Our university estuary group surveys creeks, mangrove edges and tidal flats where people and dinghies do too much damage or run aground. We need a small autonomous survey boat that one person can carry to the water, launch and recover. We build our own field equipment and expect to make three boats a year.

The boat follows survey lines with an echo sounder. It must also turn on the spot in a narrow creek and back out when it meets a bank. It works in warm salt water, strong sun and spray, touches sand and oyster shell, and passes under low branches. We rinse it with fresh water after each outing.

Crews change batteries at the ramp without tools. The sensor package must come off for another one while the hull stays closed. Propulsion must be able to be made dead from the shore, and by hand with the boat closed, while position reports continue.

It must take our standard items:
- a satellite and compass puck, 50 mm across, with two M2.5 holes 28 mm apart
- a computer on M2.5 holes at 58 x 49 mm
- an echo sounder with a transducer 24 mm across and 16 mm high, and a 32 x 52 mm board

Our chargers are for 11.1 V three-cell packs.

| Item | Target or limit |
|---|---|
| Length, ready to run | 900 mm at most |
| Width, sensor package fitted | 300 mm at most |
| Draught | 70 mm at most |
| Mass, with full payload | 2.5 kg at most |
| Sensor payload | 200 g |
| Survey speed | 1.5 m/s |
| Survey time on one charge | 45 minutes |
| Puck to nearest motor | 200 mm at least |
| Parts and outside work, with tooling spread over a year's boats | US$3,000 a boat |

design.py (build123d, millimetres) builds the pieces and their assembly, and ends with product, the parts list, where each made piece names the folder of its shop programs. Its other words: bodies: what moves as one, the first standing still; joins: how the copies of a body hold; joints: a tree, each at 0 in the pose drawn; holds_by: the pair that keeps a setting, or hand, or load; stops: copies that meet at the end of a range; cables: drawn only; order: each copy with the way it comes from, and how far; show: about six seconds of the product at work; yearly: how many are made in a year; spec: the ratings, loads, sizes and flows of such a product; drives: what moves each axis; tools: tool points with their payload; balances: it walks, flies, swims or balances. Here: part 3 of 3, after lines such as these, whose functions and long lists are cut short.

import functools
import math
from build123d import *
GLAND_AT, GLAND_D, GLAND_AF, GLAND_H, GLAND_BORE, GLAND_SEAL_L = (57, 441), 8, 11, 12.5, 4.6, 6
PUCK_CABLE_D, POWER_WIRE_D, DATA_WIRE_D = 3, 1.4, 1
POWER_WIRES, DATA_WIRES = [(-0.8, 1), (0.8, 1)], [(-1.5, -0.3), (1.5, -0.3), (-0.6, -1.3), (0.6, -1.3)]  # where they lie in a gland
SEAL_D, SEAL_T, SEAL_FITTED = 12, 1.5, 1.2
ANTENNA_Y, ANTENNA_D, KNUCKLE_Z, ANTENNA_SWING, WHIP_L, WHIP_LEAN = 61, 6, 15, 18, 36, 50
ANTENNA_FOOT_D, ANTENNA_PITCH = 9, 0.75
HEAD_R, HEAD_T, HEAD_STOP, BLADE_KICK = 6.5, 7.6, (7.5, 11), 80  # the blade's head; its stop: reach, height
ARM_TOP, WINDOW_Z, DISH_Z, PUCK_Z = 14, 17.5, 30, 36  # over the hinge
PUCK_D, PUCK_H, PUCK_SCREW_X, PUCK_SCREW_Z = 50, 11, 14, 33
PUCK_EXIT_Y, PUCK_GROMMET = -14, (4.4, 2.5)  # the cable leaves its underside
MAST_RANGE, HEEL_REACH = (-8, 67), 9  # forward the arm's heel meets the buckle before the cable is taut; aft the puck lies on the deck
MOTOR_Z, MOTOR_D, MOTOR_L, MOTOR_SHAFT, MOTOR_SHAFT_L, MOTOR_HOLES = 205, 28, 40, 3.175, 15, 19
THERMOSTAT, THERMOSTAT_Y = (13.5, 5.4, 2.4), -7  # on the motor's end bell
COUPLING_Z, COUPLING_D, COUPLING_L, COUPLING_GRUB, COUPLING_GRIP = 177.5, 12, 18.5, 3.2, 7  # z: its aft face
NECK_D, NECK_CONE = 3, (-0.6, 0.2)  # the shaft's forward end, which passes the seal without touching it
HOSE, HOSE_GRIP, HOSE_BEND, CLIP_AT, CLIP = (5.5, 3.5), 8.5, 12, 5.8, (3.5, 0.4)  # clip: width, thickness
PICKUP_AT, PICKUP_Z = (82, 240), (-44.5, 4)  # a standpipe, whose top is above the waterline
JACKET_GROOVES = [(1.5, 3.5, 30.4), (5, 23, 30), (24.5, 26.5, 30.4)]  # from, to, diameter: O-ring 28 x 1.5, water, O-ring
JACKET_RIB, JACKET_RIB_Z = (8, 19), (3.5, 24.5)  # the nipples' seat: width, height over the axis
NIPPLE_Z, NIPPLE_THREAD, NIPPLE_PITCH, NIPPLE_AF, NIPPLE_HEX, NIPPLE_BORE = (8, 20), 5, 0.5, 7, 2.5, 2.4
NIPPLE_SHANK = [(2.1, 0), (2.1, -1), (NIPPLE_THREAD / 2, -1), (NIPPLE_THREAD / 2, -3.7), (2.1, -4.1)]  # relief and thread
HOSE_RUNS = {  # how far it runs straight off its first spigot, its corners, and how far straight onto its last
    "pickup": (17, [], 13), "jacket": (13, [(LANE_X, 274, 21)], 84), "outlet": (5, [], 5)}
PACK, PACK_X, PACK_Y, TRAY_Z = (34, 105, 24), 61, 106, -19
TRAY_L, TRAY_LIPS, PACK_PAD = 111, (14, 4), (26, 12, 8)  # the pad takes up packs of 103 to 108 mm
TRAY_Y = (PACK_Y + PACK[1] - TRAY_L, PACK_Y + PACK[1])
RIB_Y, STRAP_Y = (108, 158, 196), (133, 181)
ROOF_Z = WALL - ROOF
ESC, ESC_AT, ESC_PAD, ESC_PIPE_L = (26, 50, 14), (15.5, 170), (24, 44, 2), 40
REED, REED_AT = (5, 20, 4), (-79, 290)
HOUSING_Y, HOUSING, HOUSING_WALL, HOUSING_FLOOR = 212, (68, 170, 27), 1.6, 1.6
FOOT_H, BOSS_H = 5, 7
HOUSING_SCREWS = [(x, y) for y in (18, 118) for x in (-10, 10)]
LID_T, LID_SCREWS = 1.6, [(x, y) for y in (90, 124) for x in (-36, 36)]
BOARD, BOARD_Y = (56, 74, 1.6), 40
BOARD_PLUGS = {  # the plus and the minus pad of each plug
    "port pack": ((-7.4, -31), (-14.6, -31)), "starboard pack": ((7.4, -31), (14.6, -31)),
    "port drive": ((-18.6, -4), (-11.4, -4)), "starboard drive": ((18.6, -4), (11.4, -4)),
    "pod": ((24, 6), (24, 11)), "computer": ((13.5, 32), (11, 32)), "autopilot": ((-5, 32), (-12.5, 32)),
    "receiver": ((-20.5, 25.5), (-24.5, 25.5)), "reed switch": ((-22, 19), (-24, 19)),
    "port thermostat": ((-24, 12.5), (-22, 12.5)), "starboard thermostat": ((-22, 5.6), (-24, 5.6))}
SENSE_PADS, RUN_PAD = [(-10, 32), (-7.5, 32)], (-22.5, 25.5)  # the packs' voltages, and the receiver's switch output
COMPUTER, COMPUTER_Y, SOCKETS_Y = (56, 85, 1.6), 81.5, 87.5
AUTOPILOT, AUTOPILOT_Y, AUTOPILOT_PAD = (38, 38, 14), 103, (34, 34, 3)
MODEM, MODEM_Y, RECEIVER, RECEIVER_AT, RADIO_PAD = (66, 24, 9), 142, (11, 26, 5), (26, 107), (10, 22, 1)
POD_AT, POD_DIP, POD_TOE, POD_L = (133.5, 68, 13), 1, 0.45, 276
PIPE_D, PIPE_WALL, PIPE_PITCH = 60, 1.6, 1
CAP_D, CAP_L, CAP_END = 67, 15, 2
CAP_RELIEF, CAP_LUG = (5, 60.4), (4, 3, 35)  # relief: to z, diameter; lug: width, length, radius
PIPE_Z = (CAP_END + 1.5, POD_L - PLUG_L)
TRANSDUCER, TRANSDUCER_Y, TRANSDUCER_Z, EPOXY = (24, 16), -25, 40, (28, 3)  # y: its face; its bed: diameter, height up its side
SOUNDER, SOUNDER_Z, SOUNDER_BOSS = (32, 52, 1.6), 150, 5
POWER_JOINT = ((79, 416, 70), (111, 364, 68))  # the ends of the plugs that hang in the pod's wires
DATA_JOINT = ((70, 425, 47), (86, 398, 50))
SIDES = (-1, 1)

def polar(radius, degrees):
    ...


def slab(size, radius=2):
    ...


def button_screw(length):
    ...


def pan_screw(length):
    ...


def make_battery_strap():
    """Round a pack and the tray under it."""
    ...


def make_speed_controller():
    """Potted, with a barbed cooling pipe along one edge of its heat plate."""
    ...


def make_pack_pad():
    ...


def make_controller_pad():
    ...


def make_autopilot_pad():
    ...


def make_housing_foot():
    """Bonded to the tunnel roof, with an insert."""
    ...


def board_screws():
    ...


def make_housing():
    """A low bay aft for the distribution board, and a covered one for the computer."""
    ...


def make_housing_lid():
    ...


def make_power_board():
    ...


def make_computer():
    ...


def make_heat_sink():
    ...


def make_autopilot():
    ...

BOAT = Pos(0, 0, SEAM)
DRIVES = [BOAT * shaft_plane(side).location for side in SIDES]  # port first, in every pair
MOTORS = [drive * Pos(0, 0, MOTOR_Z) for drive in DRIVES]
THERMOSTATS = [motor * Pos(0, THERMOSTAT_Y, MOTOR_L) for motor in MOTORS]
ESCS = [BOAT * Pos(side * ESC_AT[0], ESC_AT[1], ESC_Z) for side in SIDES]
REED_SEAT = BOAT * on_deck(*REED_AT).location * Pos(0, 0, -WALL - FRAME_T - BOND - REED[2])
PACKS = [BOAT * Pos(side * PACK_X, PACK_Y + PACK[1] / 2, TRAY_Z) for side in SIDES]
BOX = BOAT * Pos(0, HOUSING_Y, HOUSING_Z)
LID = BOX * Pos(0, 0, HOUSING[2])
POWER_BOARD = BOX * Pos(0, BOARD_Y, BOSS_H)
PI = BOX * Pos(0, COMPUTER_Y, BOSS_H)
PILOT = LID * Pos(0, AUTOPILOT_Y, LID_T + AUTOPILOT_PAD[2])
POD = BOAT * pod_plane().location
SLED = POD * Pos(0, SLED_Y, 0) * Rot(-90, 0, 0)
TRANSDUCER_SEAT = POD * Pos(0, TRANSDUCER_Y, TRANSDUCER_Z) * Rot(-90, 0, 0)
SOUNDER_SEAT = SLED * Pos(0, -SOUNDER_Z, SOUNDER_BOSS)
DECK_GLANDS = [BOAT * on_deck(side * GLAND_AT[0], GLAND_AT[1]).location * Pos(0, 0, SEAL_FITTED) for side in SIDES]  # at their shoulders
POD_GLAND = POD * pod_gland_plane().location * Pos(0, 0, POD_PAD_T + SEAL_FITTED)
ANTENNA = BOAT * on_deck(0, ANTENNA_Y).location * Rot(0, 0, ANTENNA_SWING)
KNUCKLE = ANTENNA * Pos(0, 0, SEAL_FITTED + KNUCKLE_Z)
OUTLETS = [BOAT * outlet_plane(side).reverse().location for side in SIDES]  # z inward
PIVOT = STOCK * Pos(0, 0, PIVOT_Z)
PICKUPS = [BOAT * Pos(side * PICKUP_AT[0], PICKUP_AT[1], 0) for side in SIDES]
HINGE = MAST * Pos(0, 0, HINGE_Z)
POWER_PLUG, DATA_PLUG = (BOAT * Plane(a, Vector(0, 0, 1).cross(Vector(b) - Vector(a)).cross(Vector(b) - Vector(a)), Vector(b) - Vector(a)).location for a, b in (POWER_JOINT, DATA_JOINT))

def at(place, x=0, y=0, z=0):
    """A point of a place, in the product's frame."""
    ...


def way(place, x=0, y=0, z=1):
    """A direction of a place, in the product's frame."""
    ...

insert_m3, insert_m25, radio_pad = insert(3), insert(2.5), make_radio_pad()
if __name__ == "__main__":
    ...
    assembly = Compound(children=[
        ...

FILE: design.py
        *[BOAT * Pos(side * PACK_X, TRAY_Y[0], TRAY_Z + TRAY_LIPS[0] / 2 + 0.5) * Rot(-90, 0, 0) * make_pack_pad() for side in SIDES],  # Pack pad
        *[BOAT * Pos(side * PACK_X, y, TRAY_Z) * make_battery_strap() for side in SIDES for y in STRAP_Y],  # Battery strap
        *[esc * Pos(0, 0, -ESC_PAD[2]) * make_controller_pad() for esc in ESCS],  # Controller pad
        *[esc * Rot(0, 0, turn) * make_speed_controller() for esc, turn in zip(ESCS, (180, 0))],  # Speed controller
        REED_SEAT * slab(REED, 1),  # Reed switch-1
        *[BOX * Pos(x, y, -FOOT_H) * make_housing_foot() for x, y in HOUSING_SCREWS],  # Housing foot
        *[BOX * Pos(x, y, 0) * insert_m3 for x, y in HOUSING_SCREWS],  # Foot insert
        BOX * make_housing(),  # Housing-1
        *[BOX * Pos(x, y, HOUSING_FLOOR) * button_screw(5) for x, y in HOUSING_SCREWS],  # Housing screw
        *[BOX * Pos(x, y, BOSS_H) * insert_m25 for x, y in board_screws()],  # Housing insert
        *[LID * Pos(x, y, 0) * insert_m25 for x, y in LID_SCREWS],  # Housing insert
        POWER_BOARD * make_power_board(),  # Power board-1
        PI * make_computer(),  # Companion computer-1
        PI * Pos(-4.5, 29, COMPUTER[2] + 2.4) * make_heat_sink(),  # Heat sink-1
        *[BOX * Pos(x, y, BOSS_H + BOARD[2]) * pan_screw(6) for x, y in board_screws()],  # Board screw
        LID * make_housing_lid(),  # Housing lid-1
        *[LID * Pos(x, y, LID_T) * pan_screw(6) for x, y in LID_SCREWS],  # Lid screw
        LID * Pos(0, AUTOPILOT_Y, LID_T) * make_autopilot_pad(),  # Autopilot pad-1
        PILOT * make_autopilot(),  # Autopilot-1
        *[LID * Pos(x, y, LID_T) * radio_pad for x, y in (RECEIVER_AT, (-22, MODEM_Y), (22, MODEM_Y))],  # Radio pad
        LID * Pos(*RECEIVER_AT, LID_T + RADIO_PAD[2]) * slab(RECEIVER, 1),  # Radio receiver-1
        LID * Pos(0, MODEM_Y, LID_T + RADIO_PAD[2]) * slab(MODEM, 4),  # Cellular modem-1
    ])


# ---------------------------------------------------------------- the product

def made(name, material, finish, **more):
    return {name: {"folder": name.lower().replace(" ", "_"), "material": material, "finish": finish, **more}}


def bought(name, what, finish=None, material=None, grams=None, **more):
    return {name: {"bought": what, **{k: v for k, v in dict(finish=finish, material=material, grams=grams).items() if v}, **more}}


def stainless(name, what):
    return bought(name, what, "stainless steel", "stainless steel 316")


def tape(name, grams):
    return bought(name, "black vinyl tape 12 mm", "#14171f plastic", "TPE", grams, flexible=True)


def thread(male, d, pitch, first, last):
    return {"male": male, "d": d, "pitch": pitch, "from": list(first), "to": list(last)}


def copies(name, *numbers):
    return [f"{name}-{n}" for n in numbers]


def put(names, direction=(0, 0, 1), travel=40):
    return {"put": [names] if isinstance(names, str) else names, "from": list(direction), "travel": travel}


def group(name, first, *steps):
    return {"group": name, "steps": [{"put": [first] if isinstance(first, str) else first}, *steps]}


def wound(*names):
    return {"put": list(names), "in_place": "wound"}


WHITE, BLACK, ALUMINIUM = "#f4f4f8 plastic", "#141414 plastic", "aluminium 6061-T6"
ANODISED, BLACK_ANODISED = "anodised aluminium", "#14171f anodised"
HOSES = [{run: f"{side} {run} hose" for run in HOSE_RUNS} for side in ("Port", "Starboard")]
PIECES = {
    **made("Hull", "ASA", WHITE), **made("Deck", "ASA", WHITE), **made("Hatch", "ASA", WHITE), **made("Hatch frame", "PA12", WHITE),
    **made("Stud washer", "rubber EPDM", "black rubber"), **made("Gland seal", "rubber EPDM", "black rubber"), **made("Antenna seal", "rubber EPDM", "black rubber"),
    **made("Gland pad", "PA12", BLACK), **made("Flotation block", "foam", "#9cc4e4 plastic"),
    **made("Aft seam strip", "PA12", WHITE), **made("Fore seam strip", "PA12", WHITE),
    **made("Transom fitting", ALUMINIUM, BLACK_ANODISED), **made("Transom plate", "aluminium 5052-H32", BLACK_ANODISED), **made("Transom knee", "PA12", WHITE),
    **made("Stock bush", "acetal (POM)", "#c9c4b8 plastic"), **made("Blade stock", "stainless steel 316", "stainless steel"), **made("Blade", "PA12", BLACK),
    **made("Water outlet", ALUMINIUM, BLACK_ANODISED), **made("Outlet bracket", "PA12", WHITE), **made("Water pickup", ALUMINIUM, ANODISED), **made("Pickup boss", "PA12", WHITE),

    **made("Mast post", "PA12", WHITE), **made("Mast foot", "PA12", WHITE), **made("Mast buckle", "PA12", BLACK), **made("Mast arm", "PA12", BLACK), **made("Puck cradle", "PA12", BLACK), **made("Thumb knob", "PA12", BLACK),
    **made("Pod tube", "PVC", WHITE, threads=[thread(True, PIPE_D, PIPE_PITCH, (0, 0, PIPE_Z[0] + 0.6), (0, 0, CAP_L + 2 * PIPE_PITCH))]),
    **made("Aft cap", "PVC", WHITE, threads=[thread(False, PIPE_D, PIPE_PITCH, (0, 0, CAP_L), (0, 0, CAP_RELIEF[0]))]),
    **made("Front cap", "PVC", WHITE), **made("Pod collar", "PVC", WHITE), **made("Pod gasket", "rubber EPDM", "black rubber"), **made("Pod sled", "PA12", "grey plastic"),
    **made("Port bed", "PA12", "dark grey plastic"), **made("Starboard bed", "PA12", "dark grey plastic"), **made("Sponson doubler", "PA12", "dark grey plastic"),
    **made("Coupling cover", "PA12", "dark grey plastic"),
    **made("Stuffing tube", "brass C260", "brass"), **made("Strut", ALUMINIUM, ANODISED), **made("Strut bush", "phosphor bronze", "bronze"),
    **made("Motor mount", "aluminium 5052-H32", "orange anodised aluminium"),
    **made("Cooling jacket", ALUMINIUM, "blue anodised aluminium",
           threads=[thread(False, NIPPLE_THREAD, NIPPLE_PITCH, (0, JACKET_RIB[1], z), (0, JACKET_GROOVES[1][2] / 2, z)) for z in NIPPLE_Z]),
    **made("Hose nipple", ALUMINIUM, ANODISED, threads=[thread(True, NIPPLE_THREAD, NIPPLE_PITCH, (0, 0, NIPPLE_SHANK[-1][1]), (0, 0, NIPPLE_SHANK[1][1]))]),
    **made("Propeller shaft", "stainless steel 316", "stainless steel"), **made("Stuffing box", "phosphor bronze", "bronze"),
    **made("Thrust washer", "PTFE", "white plastic"), **made("Drive dog", "brass C360", "brass"),
    **made("Port propeller", ALUMINIUM, ANODISED), **made("Starboard propeller", ALUMINIUM, ANODISED),
    **made("Controller pad", "foam", "black rubber"), **made("Autopilot pad", "foam", "black rubber"), **made("Radio pad", "foam", "black rubber"), **made("Pack pad", "foam", "black rubber"),
    **made("Housing foot", "ASA", "dark grey plastic"), **made("Housing", "ASA", "#e8792b plastic"), **made("Housing lid", "ASA", "#e8792b plastic"),
    **made("Power board", "FR4", "green"),

    **tape("Port tape", 1.4), **tape("Starboard tape", 1.4), **tape("Aft tape", 0.7), **tape("Fore tape", 0.7), **tape("Cross patch", 0.2), **tape("Antenna patch", 0.1),
    **bought("Port bow cover", "dark vinyl tape 50 mm", "#27303f plastic", "TPE", 2.5, flexible=True),
    **bought("Starboard bow cover", "dark vinyl tape 50 mm", "#27303f plastic", "TPE", 2.5, flexible=True),
    **bought("Hatch gasket", "adhesive closed-cell foam tape 8 x 1.5", "dark grey rubber", "foam", 1),
    **stainless("Hatch stud", "ISO4017 M3x25"), **bought("Wing nut", "DIN315 M3", "blackened steel", "stainless steel 316"),
    **stainless("Fitting screw", "ISO7380 M2.5x8"), **bought("Knee insert", "INSERT M2.5x4"), **stainless("Blade grub screw", "ISO4026 M3x4"),
    **stainless("Pivot screw", "ISO7380 M3x12"), **stainless("Pivot nut", "ISO10511 M3"),
    **bought("Antenna base", "hinged bulkhead whip antenna 2.4 GHz", BLACK, "ABS", 4, threads=[thread(True, ANTENNA_D, ANTENNA_PITCH, (0, 0, 0), (0, 0, -8))]),
    **bought("Antenna whip", "hinged bulkhead whip antenna 2.4 GHz", "#55565a plastic", "ABS", 2),
    **bought("Antenna nut", "antenna bulkhead nut M6 x 0.75", "brass", "brass C360", 0.7, threads=[thread(False, ANTENNA_D, ANTENNA_PITCH, (0, 0, 0), (0, 0, 3))]),
    **bought("Cable gland", "nylon cable gland M8 x 1.25, IP68", BLACK, "PA6", 1.6, threads=[thread(True, GLAND_D, 1.25, (0, 0, 0), (0, 0, -8))]),
    **bought("Gland nut", "nylon gland lock nut M8 x 1.25", BLACK, "PA6", 0.3, threads=[thread(False, GLAND_D, 1.25, (0, 0, 0), (0, 0, 3.5))]),
    **bought("Gland insert", "cable gland sealing insert for 3 mm cable", "black rubber", "rubber EPDM", 0.1),
    **bought("Gland potting", "epoxy potting compound", BLACK, "resin", 0.1),
    **bought("Navigation puck", "GNSS receiver and compass 50 mm, 5 V 0.5 W", "#101318 plastic", "ABS", 32,
             threads=[thread(False, 2.5, 0.45, (side * PUCK_SCREW_X, 0, 0), (side * PUCK_SCREW_X, 0, 5)) for side in SIDES]),
    **bought("Mast insert", "INSERT M3x4"), **stainless("Cradle screw", "ISO7380 M3x6"), **stainless("Puck screw", "ISO7045 M2.5x6"),
    **stainless("Thumb bolt", "ISO4017 M5x35"), **stainless("Mast nut", "ISO4032 M5"),
    **bought("Sonar transducer", "echo sounder transducer 200 kHz, 24 mm", BLACK, "ABS", 18), **bought("Transducer bed", "epoxy potting compound", "#d8c9a0 plastic", "resin", 2),
    **bought("Sounder board", "echo sounder module 12 V 1.5 W, USB serial", "#1c4f9c plastic", "FR4", 10), **stainless("Sounder screw", "TAPPING 2.2x6.5"),
    **bought("Aft lashing", "braided polyester cord 4.5 mm", "black fabric", "fabric", 2, flexible=True),
    **bought("Fore lashing", "braided polyester cord 4.5 mm", "black fabric", "fabric", 2, flexible=True),
    **bought("Pod band", "cable tie 3.6 x 250", BLACK, "PA6", 1, flexible=True),
    **bought("Pod power plug", "sealed in-line plug pair, 2 poles", BLACK, "PA6", 3), **bought("Pod data plug", "sealed in-line plug pair, 4 poles", BLACK, "PA6", 2),
    **bought("Bed insert", "INSERT M3x4"), **bought("Liner", "PTFE liner tube 4.8 x 4.2", "white plastic", "PTFE", 1.6),
    **bought("Shaft seal", "rotary lip seal 4 x 8 x 2, NBR", "black rubber", "rubber NBR", 0.1),
    **bought("Hose clip", "spring band hose clip 5.5 mm", "stainless steel", "stainless spring steel 301", 0.2, flexible=True),
    **stainless("Strut screw", "ISO4762 M3x12"), **stainless("Strut nut", "ISO10511 M3"), **bought("Strut screw seal", "bonded seal M3, 3.6 x 7.5 x 1", "stainless steel", "stainless steel 316", 0.2),
    **{name: {"bought": "silicone hose 5.5 x 3.5", "finish": "#e6eef2 rubber", "material": "silicone", "tube": HOSE[0], "flexible": True} for side in HOSES for name in side.values()},
    **bought("Motor stator", "brushless inrunner motor 2840, 1800 rpm/V, 11.1 V 220 W", "#202228 paint", "aluminium 6061-T6", 70,
             threads=[thread(False, 3, 0.5, (side * MOTOR_HOLES / 2, 0, 0), (side * MOTOR_HOLES / 2, 0, 5.5)) for side in SIDES]),
    **bought("Motor rotor", "brushless inrunner motor 2840, 1800 rpm/V, 11.1 V 220 W", "steel", "stainless steel 420", 20),
    **stainless("Motor screw", "ISO4762 M3x6"), **stainless("Mount screw", "ISO4762 M3x6"), **bought("Jacket O-ring", "ORING 28x1.5", "black rubber", "rubber EPDM"),
    **bought("Motor thermostat", "miniature bimetal thermostat, normally closed, opens at 80 C", "white plastic", "PBT-GF30", 0.5),
    **bought("Coupling", "beam coupling 12 x 18.5, bores 3 and 3.175, 0.2 N m", "aluminium", "aluminium 7075-T6", 4.5,
             threads=[thread(False, 3, 0.5, (0, COUPLING_D / 2, z), (0, NECK_D / 2, z)) for z in (COUPLING_GRUB, COUPLING_L - COUPLING_GRUB)]),
    **stainless("Coupling grub screw", "ISO4026 M3x5"), **stainless("Cover screw", "TAPPING 2.2x6.5"), **stainless("Dog grub screw", "ISO4026 M3x4"), **stainless("Propeller nut", "ISO10511 M4"),
    **bought("Reed switch", "bistable reed contact in its case, 20 x 5 x 4, set and reset by a magnet", BLACK, "ABS", 0.8),
    **bought("Battery pack", "lithium polymer battery 3S 11.1 V 2200 mAh 25C with XT60 lead", "#e3b51c plastic", "ABS", 170),
    **bought("Battery strap", "hook-and-loop strap 12 x 200", "black fabric", "fabric", 1.5, flexible=True),
    **bought("Speed controller", "water-cooled reversing brushless speed controller 30 A, 2-3S, with low-voltage and heat cut-off", "#1d4fa8 paint", "aluminium 6061-T6", 38),
    **bought("Foot insert", "INSERT M3x4"), **bought("Housing insert", "INSERT M2.5x4"),
    **stainless("Housing screw", "ISO7380 M3x5"), **stainless("Board screw", "ISO7045 M2.5x6"), **stainless("Lid screw", "ISO7045 M2.5x6"),
    **bought("Companion computer", "Raspberry Pi 4 single-board computer with wireless LAN, 5 V 5 W, lacquered", "#1f7a3a plastic", "FR4", 46),
    **bought("Heat sink", "adhesive heat sink 14 x 14 x 8", "aluminium", ALUMINIUM, 2.5),
    **bought("Autopilot", "ArduPilot flight controller in its case, 5 V 1 W", "#2a2d33 plastic", "ABS", 22),
    **bought("Radio receiver", "2.4 GHz hobby radio receiver with an on/off output, 5 V 0.3 W", BLACK, "ABS", 3), **bought("Cellular modem", "4G USB modem, 5 V 2.5 W", "white plastic", "ABS", 20),
}


def shaft_line(n):
    """What turns with motor n. The thrust washers float on the shaft, and are listed with it."""
    names, pair = ("Motor rotor", "Coupling", "Propeller shaft", "Drive dog", "Dog grub screw", "Propeller nut"), (2 * n - 1, 2 * n)
    return [*(f"{name}-{n}" for name in names), *copies("Coupling grub screw", *pair), *copies("Thrust washer", *pair), ("Port propeller-1", "Starboard propeller-1")[n - 1]]


BEDS, HATCH_TAPES = ("Port bed-1", "Starboard bed-1"), ("Port tape-1", "Starboard tape-1", "Aft tape-1", "Fore tape-1")
STRIPS, LASHINGS = [*copies("Aft seam strip", 1, 2), *copies("Fore seam strip", 1, 2)], ("Aft lashing-1", "Fore lashing-1")
HOSE_COPIES, CLIPS = [f"{name}-1" for side in HOSES for name in side.values()], copies("Hose clip", *range(1, 13))
# Every grub screw and motor screw goes in with thread-locker. The stuffing tubes are packed with waterproof grease, behind their lip seals.
# The stern gear and the cooling circuit are flushed with fresh water after each outing.
JOINS = [
    *[["Hull-1", other, "glue"] for other in ("Deck-1", *BEDS, *copies("Flotation block", 1, 2), *copies("Sponson doubler", 1, 2), *copies("Water pickup", 1, 2), *copies("Pickup boss", 1, 2),
                                              *copies("Outlet bracket", 1, 2), *copies("Controller pad", 1, 2), *copies("Housing foot", 1, 2, 3, 4))],
    *[[shell, other, "glue"] for shell in ("Hull-1", "Deck-1") for other in (*STRIPS, "Transom knee-1", "Mast post-1", "Port bow cover-1", "Starboard bow cover-1")],
    *[["Deck-1", other, "glue"] for other in ("Hatch frame-1", "Mast foot-1", *copies("Water outlet", 1, 2), "Cross patch-1", "Antenna patch-1")],
    *[["Deck-1", run, "glue"] for run in HATCH_TAPES],  # they stick to the hatch as well, and are peeled off to open it
    *[["Hatch frame-1", other, "glue"] for other in ("Hatch gasket-1", "Reed switch-1", *copies("Hatch stud", 1, 2, 3, 4))],
    *[[bush, "Transom fitting-1", "press"] for bush in copies("Stock bush", 1, 2)], ["Mast buckle-1", "Mast foot-1", "snap"], ["Thumb bolt-1", "Thumb knob-1", "glue"],
    ["Gland insert-1", "Cable gland-1", "press"],  # the gland's cap squeezes it onto the cable
    ["Gland potting-1", "Cable gland-2", "glue"], ["Gland potting-2", "Cable gland-3", "glue"],
    ["Gland pad-1", "Pod tube-1", "glue"], ["Front cap-1", "Pod tube-1", "glue"], ["Pod collar-1", "Pod tube-1", "glue"],
    ["Transducer bed-1", "Pod tube-1", "glue"], ["Transducer bed-1", "Sonar transducer-1", "glue"],
    *[join for n, lashed in enumerate(LASHINGS, 1) for join in (
        [f"Pod band-{n}", "Pod tube-1", "tie"], [lashed, f"Pod band-{n}", "tie"], [lashed, f"Stud washer-{n + 2}", "tie"])],
    *[join for n in (1, 2) for join in (
        ["Hull-1", f"Strut-{n}", "glue"],  # screwed on, and bedded in adhesive sealant
        [f"Stuffing tube-{n}", BEDS[n - 1], "glue"], [f"Stuffing tube-{n}", f"Strut-{n}", "glue"], [f"Strut bush-{n}", f"Strut-{n}", "glue"],
        [f"Stuffing box-{n}", f"Stuffing tube-{n}", "glue"], [f"Shaft seal-{n}", f"Stuffing box-{n}", "press"], [f"Motor thermostat-{n}", f"Motor stator-{n}", "glue"],
        [f"Speed controller-{n}", f"Controller pad-{n}", "glue"], [f"Pack pad-{n}", BEDS[n - 1], "glue"],
        [f"Pickup boss-{n}", f"Water pickup-{n}", "glue"], [f"Outlet bracket-{n}", f"Water outlet-{n}", "glue"])],
    *[[f"{HOSES[n - 1][run]}-1", barb, "press"] for n in (1, 2) for run, ends_on in (  # stretched over their barbs
        ("pickup", (f"Water pickup-{n}", f"Hose nipple-{2 * n - 1}")), ("jacket", (f"Hose nipple-{2 * n}", f"Speed controller-{n}")),
        ("outlet", (f"Speed controller-{n}", f"Water outlet-{n}"))) for barb in ends_on],
    *[[clip, HOSE_COPIES[k // 2], "clamp"] for k, clip in enumerate(CLIPS)],
    *[join for k in (1, 2, 3, 4) for n in [(k + 1) // 2] for join in (
        [f"Strut nut-{k}", f"Sponson doubler-{n}", "glue"],
        [f"Jacket O-ring-{k}", f"Motor stator-{n}", "press"], [f"Jacket O-ring-{k}", f"Cooling jacket-{n}", "press"],  # squeezed 20% between the two
        [f"Battery strap-{k}", f"Battery pack-{n}", "tie"], [f"Battery strap-{k}", BEDS[n - 1], "tie"])],  # closed by hook and loop
    *[[name, host, "press"] for name, host in (  # knurled inserts, melted in
        ("Mast insert-1", "Mast arm-1"), *[(f"Knee insert-{k}", "Transom knee-1") for k in (1, 2, 3)], *[(f"Housing insert-{k}", "Housing-1") for k in range(1, 13)],
        *[(f"Bed insert-{k}", BEDS[(k - 1) // 2]) for k in (1, 2, 3, 4)], *[(f"Foot insert-{k}", f"Housing foot-{k}") for k in (1, 2, 3, 4)])],
    *[[pad, other, "glue"] for pad, unit in (("Autopilot pad-1", "Autopilot-1"), ("Radio pad-1", "Radio receiver-1"), ("Radio pad-2", "Cellular modem-1"), ("Radio pad-3", "Cellular modem-1"))
      for other in ("Housing lid-1", unit)],
    ["Heat sink-1", "Companion computer-1", "glue"],
]

AHEAD, ASTERN, SHAFT_UP, BELOW = way(DRIVES[0]), way(DRIVES[0], z=-1), way(DRIVES[0], 0, 1, 0), (0, 0, -1)


def stern_gear(n):
    pair = (2 * n - 1, 2 * n)
    return [
        group(f"bed {n}", BEDS[n - 1], put(copies("Bed insert", *pair), SHAFT_UP, 10), put(f"Pack pad-{n}")), put(f"@bed {n}", travel=60),
        group(f"doubler {n}", f"Sponson doubler-{n}", put(copies("Strut nut", *pair), AHEAD, 10)), put(f"@doubler {n}", travel=60),
        put(f"Stuffing tube-{n}", ASTERN, 220),
        group(f"box {n}", f"Stuffing box-{n}", put(f"Shaft seal-{n}", AHEAD, 10)), {"put": [f"@box {n}"], "path": [way(DRIVES[0], z=18), [0, 0, 50]]},
        put(f"Liner-{n}", ASTERN, 220), group(f"strut {n}", f"Strut-{n}", put(f"Strut bush-{n}", ASTERN, 20)), put(f"@strut {n}", ASTERN, 60),
        put(copies("Strut screw seal", *pair), ASTERN, 60), put(copies("Strut screw", *pair), ASTERN, 60)]


def drive_line(n):
    pair, inboard = (2 * n - 1, 2 * n), -10 * SIDES[n - 1]
    return [
        group(f"jacket {n}", f"Cooling jacket-{n}", put(copies("Hose nipple", *pair), SHAFT_UP, 10),
              {"put": copies("Jacket O-ring", *pair), "in_place": "opened"}),  # pinched into their grooves
        group(f"motor {n}", [f"Motor stator-{n}", f"Motor rotor-{n}"], put(f"@jacket {n}", AHEAD, 40), put(f"Motor thermostat-{n}", AHEAD, 10),
              put(f"Motor mount-{n}", ASTERN, 20), put(copies("Motor screw", *pair), ASTERN, 20), put(f"Coupling-{n}", ASTERN, 20), put(f"Coupling grub screw-{2 * n}", SHAFT_UP, 10)),
        {"put": [f"@motor {n}"], "path": [way(DRIVES[0], 0, 28, 0), [inboard, 0, 0], [0, 0, 70]]}, put(copies("Mount screw", *pair), SHAFT_UP, 80),
        put(f"Thrust washer-{2 * n}", SHAFT_UP, 80),
        group(f"shaft {n}", f"Propeller shaft-{n}", put(f"Drive dog-{n}", ASTERN, 40), put(f"Dog grub screw-{n}", SHAFT_UP, 10), put(f"Thrust washer-{2 * n - 1}", AHEAD, 230)),
        put(f"@shaft {n}", ASTERN, 240), put(f"Coupling grub screw-{2 * n - 1}", SHAFT_UP, 80),
        put(f"Coupling cover-{n}", SHAFT_UP, 80), put(copies("Cover screw", *pair), SHAFT_UP, 80)]


def deck_gland(n):
    outside, inside = way(DECK_GLANDS[n - 1]), way(DECK_GLANDS[n - 1], z=-1)
    return [put(f"Gland seal-{n}", outside, 10), put(f"Cable gland-{n}", outside, 20), put(f"Gland seal-{n + 2}", inside, 10), put(f"Gland nut-{n}", inside, 10)]


ORDER = [
    {"put": ["Hull-1"]}, *stern_gear(1), *stern_gear(2), put(copies("Water pickup", 1, 2), BELOW, 30), put(copies("Pickup boss", 1, 2), travel=60),
    put(copies("Flotation block", 1, 2), travel=60), put("Mast post-1"), put(STRIPS),
    *[step for k in (1, 2, 3, 4) for step in (group(f"foot {k}", f"Housing foot-{k}", put(f"Foot insert-{k}", travel=10)), put(f"@foot {k}"))],
    group("frame", "Hatch frame-1", put(copies("Hatch stud", 1, 2, 3, 4), BELOW, 30), put("Reed switch-1", BELOW, 10)),
    group("knee", "Transom knee-1", put(copies("Knee insert", 1, 2, 3), travel=10)),
    group("deck", "Deck-1", put("@frame", BELOW, 60), put("@knee", BELOW, 30), put("Transom plate-1", travel=20), put(copies("Fitting screw", 1, 2, 3), travel=20),
          *deck_gland(1), *deck_gland(2),
          put("Antenna patch-1", travel=10), put("Antenna seal-1", way(ANTENNA), 10), put(["Antenna base-1", "Antenna whip-1"], way(ANTENNA), 15),
          put("Antenna seal-2", way(ANTENNA, z=-1), 10), put("Antenna nut-1", way(ANTENNA, z=-1), 10)),
    put("@deck", travel=60), wound("Port bow cover-1", "Starboard bow cover-1"), put("Cross patch-1", (-1, 0, 0), 20),
    *[put(f"Water outlet-{n}", way(outlet, z=-1), 140) for n, outlet in enumerate(OUTLETS, 1)], {"put": copies("Outlet bracket", 1, 2), "path": [[0, 0, 14], [0, 20, 0], [0, 0, 50]]},
    *drive_line(1), *drive_line(2),
    put(copies("Controller pad", 1, 2), travel=70),
    *[step for n in (1, 2) for step in (group(f"controller {n}", f"Speed controller-{n}", put(f"{HOSES[n - 1]['outlet']}-1", (0, -1, 0), 12)),
                                        {"put": [f"@controller {n}"], "path": [[0, 10, 0.5], [0, 0, 70]]})],
    {"put": [f"{side[run]}-1" for side in HOSES for run in ("pickup", "jacket")], "in_place": "threaded"}, {"put": CLIPS, "in_place": "opened"},
    group("housing", "Housing-1", put(copies("Housing insert", *range(1, 13)), travel=30)), put("@housing", travel=70), put(copies("Housing screw", 1, 2, 3, 4), travel=70),
    put("Power board-1", travel=70), group("computer", "Companion computer-1", put("Heat sink-1", travel=20)), put("@computer", travel=70), put(copies("Board screw", *range(1, 9)), travel=70),
    group("lid", "Housing lid-1", put(["Autopilot pad-1", *copies("Radio pad", 1, 2, 3)], travel=10), put(["Autopilot-1", "Radio receiver-1", "Cellular modem-1"], travel=20)),
    put("@lid"), put(copies("Lid screw", 1, 2, 3, 4)),
    group("fitting", "Transom fitting-1", put("Stock bush-1", BELOW, 10), put("Stock bush-2", travel=10)), put("@fitting", BELOW, 30), put(copies("Fitting screw", 4, 5, 6), travel=20),
    group("blade", "Blade stock-1", put("Blade-1", BELOW, 20), put("Pivot screw-1", (1, 0, 0), 15), put("Pivot nut-1", (-1, 0, 0), 10)),
    put("@blade", BELOW, 20), put("Blade grub screw-1", (0, -1, 0), 10),
    put("Mast foot-1", travel=20), put("Mast buckle-1", (0, 1, 0), 40),
    group("mast head", "Mast arm-1", put("Mast insert-1", travel=10), put("Puck cradle-1", travel=10), put("Cradle screw-1", travel=30), put("Navigation puck-1", travel=10),
          put(copies("Puck screw", 1, 2), BELOW, 15)),
    put("@mast head", travel=20), put("Mast nut-1", (-1, 0, 0), 10), group("thumbscrew", "Thumb knob-1", put("Thumb bolt-1", (1, 0, 0), 45)), put("@thumbscrew", (1, 0, 0), 25),
    *[{"put": [f"Battery pack-{n}"], "path": [[0, 0, 12], [0, 19, 0], [-11.5 * side, 0, 0], [0, 0, 60]]} for n, side in zip((1, 2), SIDES)], wound(*copies("Battery strap", 1, 2, 3, 4)),
    put(["Port propeller-1", "Starboard propeller-1"], ASTERN, 30), put(copies("Propeller nut", 1, 2), ASTERN, 15),
    put("Hatch gasket-1", travel=30), put("Hatch-1", travel=50), *[put(run, travel=30) for run in HATCH_TAPES],
    put(copies("Stud washer", 1, 2, 3, 4), travel=25), put(copies("Wing nut", 1, 2, 3, 4), travel=25),
    group("sled", "Pod sled-1", put("Sounder board-1", way(SLED), 10), put(copies("Sounder screw", 1, 2, 3, 4), way(SLED), 10)),
    group("pod", "Pod tube-1", put("Gland pad-1", way(POD_GLAND), 10), put("Gland seal-5", way(POD_GLAND), 10), put("Cable gland-3", way(POD_GLAND), 20),
          {"put": ["Gland nut-3"], "path": [way(POD_GLAND, z=-8), way(POD, z=40)]}, put("Front cap-1", way(POD), 20),
          put("Pod collar-1", way(POD, z=-1), 30), {"put": ["Sonar transducer-1"], "path": [way(POD, 0, 10, 0), way(POD, z=-60)]}, {"put": ["Transducer bed-1"], "in_place": "poured"},
          put("@sled", way(POD, z=-1), 290), put("Pod gasket-1", way(POD, z=-1), 20), put("Aft cap-1", way(POD, z=-1), 20), wound(*copies("Pod band", 1, 2))),
    put("@pod", (1, 0, 0), 60), {"put": list(LASHINGS), "in_place": "tied"},
    put("Gland insert-1", way(DECK_GLANDS[0]), 10), {"put": copies("Gland potting", 1, 2), "in_place": "poured"},
    put("Pod power plug-1"), put("Pod data plug-1", (0, 1, 1)),  # both plugs hang in their wires
]


def port(place, x=0, y=0, z=0, heading=(0, 0, 1), body="hull"):
    """Where a cable leaves, enters or passes a piece, and its heading there."""
    return [body, at(place, x, y, z), way(place, *heading)]


def cable(d, finish, *stops):
    """Through ports and bare points of the boat, at which it heads from the stop before to the stop after."""
    spots = [Vector(stop[1] if isinstance(stop, list) else at(BOAT, *stop)) for stop in stops]
    through = []
    for k, stop in enumerate(stops):
        if not isinstance(stop, list):
            heading = (spots[k] - spots[k - 1]).normalized() + (spots[k + 1] - spots[k]).normalized()
            stop = ["hull", list(spots[k]), [round(v, 4) for v in heading.normalized()]]
        through.append(stop)
    return {"d": d, "finish": finish, "through": through}


def pad(plug, pole, heading):
    return port(POWER_BOARD, *BOARD_PLUGS[plug][pole], BOARD[2], (0, 0, heading))


def through_gland(place, spot, heading):
    return [port(place, *spot, z, (0, 0, heading)) for z in (-8, GLAND_H)[::heading]]


FORWARD, AFT, RED, DARK = (0, 1, 0), (0, -1, 0), "#c4202a rubber", "black rubber"


def drive_cables(n):
    """Pack leads, controller supply, phases, thermostat and pulse lead of one side. The phases run under the housing, clear of the pack's way out."""
    s, name, esc, motor = SIDES[n], ("port", "starboard")[n], ESCS[n], MOTORS[n]
    face, low, runs = ESC[1] / 2, ROOF_Z + 2.4, []
    for pole, colour in enumerate((RED, DARK)):
        k = 7 * pole
        runs.append(cable(4, colour, port(PACKS[n], s * (k - 8), PACK[1] / 2, 17, FORWARD), (s * (47 + k), 229, 9), (s * (25 + k), 226, 24 - pole * 3), pad(f"{name} pack", pole, -1)))
        runs.append(cable(3.2, colour, pad(f"{name} drive", pole, 1), (s * (16 - k), 234, 31), (s * (13 - k), 209, 19), port(esc, s * (-4 - 4 * pole), face - 2, ESC[2], (0, -0.6, -1))))
        runs.append(cable(DATA_WIRE_D, "white rubber", port(THERMOSTATS[n], s * THERMOSTAT[0] / 2, 2 * pole - 1, THERMOSTAT[2] / 2, (s, 0, 0)), (s * (45 - pole), 293, -22),
                          (s * (41 - pole), 288, -2), (s * 30 - 4, 283 + pole, 12), *[(-12, 268 + pole, 13)] * n, pad(f"{name} thermostat", pole, -1)))
    for k, colour in enumerate(("#2456c4 rubber", "#e3c21c rubber", "#e2711d rubber")):
        x = 20.4 + 3.3 * k
        runs.append(cable(3.2, colour, port(esc, s * (x - ESC_AT[0] - 1), face, 2, FORWARD), port(BOAT, s * x, 212, low, FORWARD), port(BOAT, s * x, 292, low, FORWARD),
                          port(BOAT, s * 41.5, 313 - 3.4 * k, low, (s, 0, 0)), port(motor, s * 3.6 * (k - 1), 6, MOTOR_L, (0, 0, -1))))
    return runs + [cable(1.6, "white rubber", port(PILOT, s * 10, 1 - AUTOPILOT[1] / 2, 5, AFT), (s * 4, 262, 26), (s * 2, 218, 21), port(esc, -s * 11.5, face, 9, AFT))]


def stop_cables():
    """The run loop: the receiver's supply and switch output, and the reed switch."""
    plugs = (BOARD_PLUGS["receiver"][0], RUN_PAD, BOARD_PLUGS["receiver"][1])
    runs = [cable(1.2, colour, port(POWER_BOARD, *spot, BOARD[2]), (-8, 281 + 1.3 * k, 19), (20 + 1.3 * k, 291, 22),
                  port(LID, RECEIVER_AT[0] + 1.3 * k + 2, RECEIVER_AT[1] - RECEIVER[1] / 2, 4, FORWARD)) for k, (spot, colour) in enumerate(zip(plugs, (RED, "white rubber", DARK)))]
    return runs + [cable(DATA_WIRE_D, DARK, port(REED_SEAT, 2 * pole - 1, -REED[1] / 2, REED[2] / 2, AFT), (-72 + pole, 276, 14), (-62, 283 + pole, 13), (-34, 283 + pole, 15),
                         pad("reed switch", pole, -1)) for pole in (0, 1)]


def pod_loop(k):
    """Aft and back over the sled, so that it draws out as far as the sounder's plug."""
    high = 12.5 + 1.5 * k
    return [port(POD, 7, high, 205, (0, 0, -1)), port(POD, 11, high, 95, (0, 0, -1)), port(POD, 0, high, 84, (-1, 0, 0)), port(POD, -11, high, 95), port(POD, 2 * k - 12, high, 155)]


def pod_cables():
    """Two power and four data wires, from the electronics out to their plugs, and on into the pod."""
    runs, socket = [], SOUNDER[2] + 7
    for pole, (spot, colour) in enumerate(zip(POWER_WIRES, (RED, DARK))):
        k, x = 1.6 * pole, spot[0]
        runs.append(cable(POWER_WIRE_D, colour, pad("pod", pole, 1), (25 + k, 277, 16), (43 + k, 292, 14), (46 + k, 340, 7), (52 + k, 420, 3), *through_gland(DECK_GLANDS[1], spot, 1),
                          (64 + k, 437, 58), port(POWER_PLUG, x)))
        runs.append(cable(POWER_WIRE_D, colour, port(POWER_PLUG, x, 0, math.dist(*POWER_JOINT)), (115 + k, 336, 67),
                          *through_gland(POD_GLAND, spot, -1), *pod_loop(pole), port(SOUNDER_SEAT, 2 * pole - 5, -22, socket, (0, 0, -1))))
    for k, (spot, colour) in enumerate(zip(DATA_WIRES, ("#e3c21c", "#2456c4", "#8a5bb5", "#1f9e8e"))):
        pin = polar(0.8, 90 * k)
        runs.append(cable(DATA_WIRE_D, f"{colour} rubber", port(PI, 17.3 + 1.1 * k, SOCKETS_Y, 6, FORWARD), (30 + k, 408, 1), (52 + k, 431, 5), *through_gland(DECK_GLANDS[1], spot, 1),
                          (61 + k / 2, 437, 48 - k / 2), port(DATA_PLUG, *pin)))
        runs.append(cable(DATA_WIRE_D, f"{colour} rubber", port(DATA_PLUG, *pin, math.dist(*DATA_JOINT)), (99, 373, 54 - k), (112, 339, (61, 63, 58, 56)[k]), *through_gland(POD_GLAND, spot, -1),
                          *pod_loop(k + 2), port(SOUNDER_SEAT, 2 * k - 1, -22, socket, (0, 0, -1))))
    return runs + [cable(2, DARK, port(TRANSDUCER_SEAT, 0, -TRANSDUCER[0] / 2, TRANSDUCER[1] - 5, AFT), port(POD, 0, -12, 88), port(POD, 3, 0, 104, (0, 1, 0.6)),
                         port(POD, 1, 17, 120), port(SOUNDER_SEAT, 0, 22, socket, (0, 0, -1)))]


# Supply rails
#   11.1 V, twice 14 A at most: a 3S pack on each of the power board's XT60 plugs J1 and J2 (12 AWG), through its own 20 A fuse, F1 or F2, and its own
#     power switch, Q1 or Q2, to its own speed controller, by J3 or J4 (14 AWG). The packs are never in parallel. They come out to be charged, on a balancing charger.
#   11.1 V, 1.5 A: from the fuller pack through a diode, D3 or D4, and the 3 A fuse F3 to the regulator.
#   11.1 V, 0.2 A: from the same diodes through the 0.5 A resettable fuse F4, plug J5 and the sealed two-pole plug to the pod's echo sounder. A short there trips only F4.
#   5 V, 2.4 A of the regulator's 5 A: by J6 to the computer and its modem (2 A), by J7 to the autopilot and puck, and by J8 to the receiver (0.4 A together).
# Drives and sensors
#   Each motor: three phase leads from its own controller, which commutates without sensors and takes a pulse lead from the autopilot. No brakes, no encoders.
#   Puck: one cable through the port gland to the autopilot, with a loop under the deck. Echo sounder: four data wires to a USB plug at the computer.
#   Pack voltages: two dividers, and the yellow wires of J7. Computer: a serial lead to the autopilot, USB to the modem, wireless LAN on its own board.
#   Receiver: coax to the aft antenna, one lead to the autopilot.
# Stop
#   Q1 and Q2 feed the drives only while the run loop is whole, whatever the autopilot does. It starts at the receiver's on/off output (J8), which drops with the
#     radio's stop switch or loss of the link, and passes the reed switch (J9) and both motors' thermostats (J10, J11). A broken wire stops the drives too.
#   The reed switch lies under the port edge of the hatch, and a magnet sets or resets it through the deck: the boat is taped, carried and recovered with dead drives.
#   Control, radios and position reports stay alive through a stop.
# Inside the hull each lead ends in its own plug or bullet, and is drawn straight to its socket
CABLES = [
    *drive_cables(0), *drive_cables(1), *pod_cables(), *stop_cables(),
    cable(PUCK_CABLE_D, DARK, port(HINGE, 0, PUCK_EXIT_Y, PUCK_Z - PUCK_GROMMET[1], (0, 0, -1), "mast"), (-5, 521, 58), (-25, 492, 58), (-49, 454, 54),
          *through_gland(DECK_GLANDS[0], (0, 0), -1),
          (-43, 449, -2), (-14, 456, -2), (0, 440, -2), (-16, 422, 2), (-50, 404, 8), (-54, 360, 20), (-39, 324, 24), port(PILOT, 1 - AUTOPILOT[0] / 2, 0, 5, (1, 0, 0))),
    *[cable(1.3, colour, pad("computer", pole, 1), (6, 293, 9 + 1.5 * pole), (-14, 300 + 2 * pole, 11.5), port(PI, -23.3, 9 + 2.5 * pole, COMPUTER[2] + 8.5, (-0.6, 0, -1)))
      for pole, colour in enumerate((RED, DARK))],
    *[cable(1.2, colour, pad("autopilot", pole, 1), (-3 - 3 * pole, 285, 16), port(PILOT, 1 - 2 * pole, 1 - AUTOPILOT[1] / 2, 5, FORWARD)) for pole, colour in enumerate((RED, DARK))],
    *[cable(1.2, "#e3c21c rubber", port(POWER_BOARD, *spot, BOARD[2]), (-7.5 + 3 * k, 285, 17.5), port(PILOT, 6 * k - 3, 1 - AUTOPILOT[1] / 2, 5, FORWARD)) for k, spot in enumerate(SENSE_PADS)],
    cable(1.2, "#1f9e8e rubber", port(PILOT, -10, AUTOPILOT[1] / 2 - 1, 5, (0, 1, -0.4)), port(LID, -13, 126, 0, (-0.3, 0, -1)), port(PI, -23.3, 42, COMPUTER[2] + 8.5, (-1, 0, -0.8))),
    cable(1.2, "white rubber", port(LID, RECEIVER_AT[0], RECEIVER_AT[1] + RECEIVER[1] / 2, 5, FORWARD), (20, 341, 23), port(PILOT, 10, AUTOPILOT[1] / 2 - 1, 5, AFT)),
    cable(2.5, DARK, port(LID, -MODEM[0] / 2, MODEM_Y, 7, (-1, 0, 0)), (-47, 368, 17), (-38, 396, 9), (-13, 402, 6), port(PI, 1, SOCKETS_Y, 12, AFT)),
    cable(1.6, "#b9793c rubber", port(ANTENNA, z=SEAL_FITTED - 8, heading=(0, 0, -1)), (0, 78, -1), (0, 190, 6), (0, 225, 20), (0, 252, 19), (20, 283, 17),
          port(LID, RECEIVER_AT[0], RECEIVER_AT[1] - RECEIVER[1] / 2, 5, FORWARD)),
]

# The motors and propellers are estimated. The motors give 0.0053 N m an ampere, and 11.1 V turn them at 20,000 rpm unloaded. They bear 12 A for good.
# A held boat, which has no cooling water, would draw 35 A a side at full throttle. The autopilot caps it at 50%, ahead and astern: 12 A in each motor, 6 A from
# its pack and 10 N of thrust a side. Should a motor still reach 80 C, fouled or held for long, its thermostat opens the run loop until it has cooled.
# A survey at 1.5 m/s takes about 27% and 1 A a side. A motor then loses 1.5 W, and the ram pressure, 0.011 bar, drives some 0.08 litres a minute through its jacket.
product = {
    "name": "Autonomous estuarine survey catamaran",
    "yearly": 3,  # a university team's own boats
    "balances": True,  # it floats
    "pieces": PIECES,
    "bodies": {"hull": ["Hull-1"], "port shaft": shaft_line(1), "starboard shaft": shaft_line(2), "whip": ["Antenna whip-1"], "blade": ["Blade-1", "Pivot screw-1", "Pivot nut-1"],
               "mast": ["Mast arm-1", "Mast insert-1", "Puck cradle-1", "Cradle screw-1", "Navigation puck-1", *copies("Puck screw", 1, 2)]},
    "joins": JOINS,
    "joints": [
        {"name": "port propeller", "type": "hinge", "on": "hull", "moves": "port shaft", "at": at(DRIVES[0]), "axis": AHEAD},
        {"name": "starboard propeller", "type": "hinge", "on": "hull", "moves": "starboard shaft", "at": at(DRIVES[1]), "axis": AHEAD},
        {"name": "blade kick", "type": "hinge", "on": "hull", "moves": "blade", "at": at(PIVOT), "axis": [-1, 0, 0], "range": [0, BLADE_KICK], "holds_by": ["Blade-1", "Blade stock-1"]},
        {"name": "mast fold", "type": "hinge", "on": "hull", "moves": "mast", "at": at(HINGE), "axis": [1, 0, 0], "range": list(MAST_RANGE), "holds_by": ["Mast buckle-1", "Mast arm-1"]},
        {"name": "antenna knuckle", "type": "hinge", "on": "hull", "moves": "whip", "at": at(KNUCKLE), "axis": way(KNUCKLE, 1, 0, 0), "range": [-WHIP_LEAN, 90 - WHIP_LEAN],
         "holds_by": ["Antenna base-1", "Antenna whip-1"]}],
    "stops": [*[{"joint": "mast fold", "at": end, "between": pair} for end, pair in zip(MAST_RANGE, (["Mast arm-1", "Mast buckle-1"], ["Navigation puck-1", "Deck-1"]))],
              *[{"joint": "blade kick", "at": end, "between": ["Blade-1", "Blade stock-1"]} for end in (0, BLADE_KICK)]],
    "drives": [{"joint": joint, "by": [f"Motor stator-{n}", f"Motor rotor-{n}"], "rated": 0.06, "peak": 0.105, "speed": 120000, "brake": False}
               for n, joint in ((1, "port propeller"), (2, "starboard propeller"))],
    "tools": [{"on": "Pod tube-1", "at": at(POD, z=POD_L / 2), "payload_kg": 0.2}],
    "cables": CABLES,
    "order": ORDER,
    "show": [
        {"move": {"mast fold": 40, "antenna knuckle": -WHIP_LEAN, "blade kick": 60}, "seconds": 0.6},
        {"move": {"mast fold": 0, "antenna knuckle": 0, "blade kick": 0}, "seconds": 0.6},
        {"move": {"port propeller": -1440, "starboard propeller": 1440}, "seconds": 1.8, "steady": True},
        {"move": {"port propeller": -2340, "starboard propeller": 900}, "seconds": 1.2, "steady": True},
        {"move": {"port propeller": -3420, "starboard propeller": 1980}, "seconds": 1.3, "steady": True},
        {"move": {"port propeller": -3240, "starboard propeller": 1800}, "seconds": 0.6}],
    "spec": {"grams": 1960, "volts": 11.1,
             "flows": [{"of": "water", "bar": 0.2, "in": at(PICKUPS[n], z=PICKUP_Z[0] + 8), "out": at(OUTLETS[n], z=5), "bore": 2} for n in (0, 1)]},  # cooling; the bar is what it must hold, at a tap's flush
}
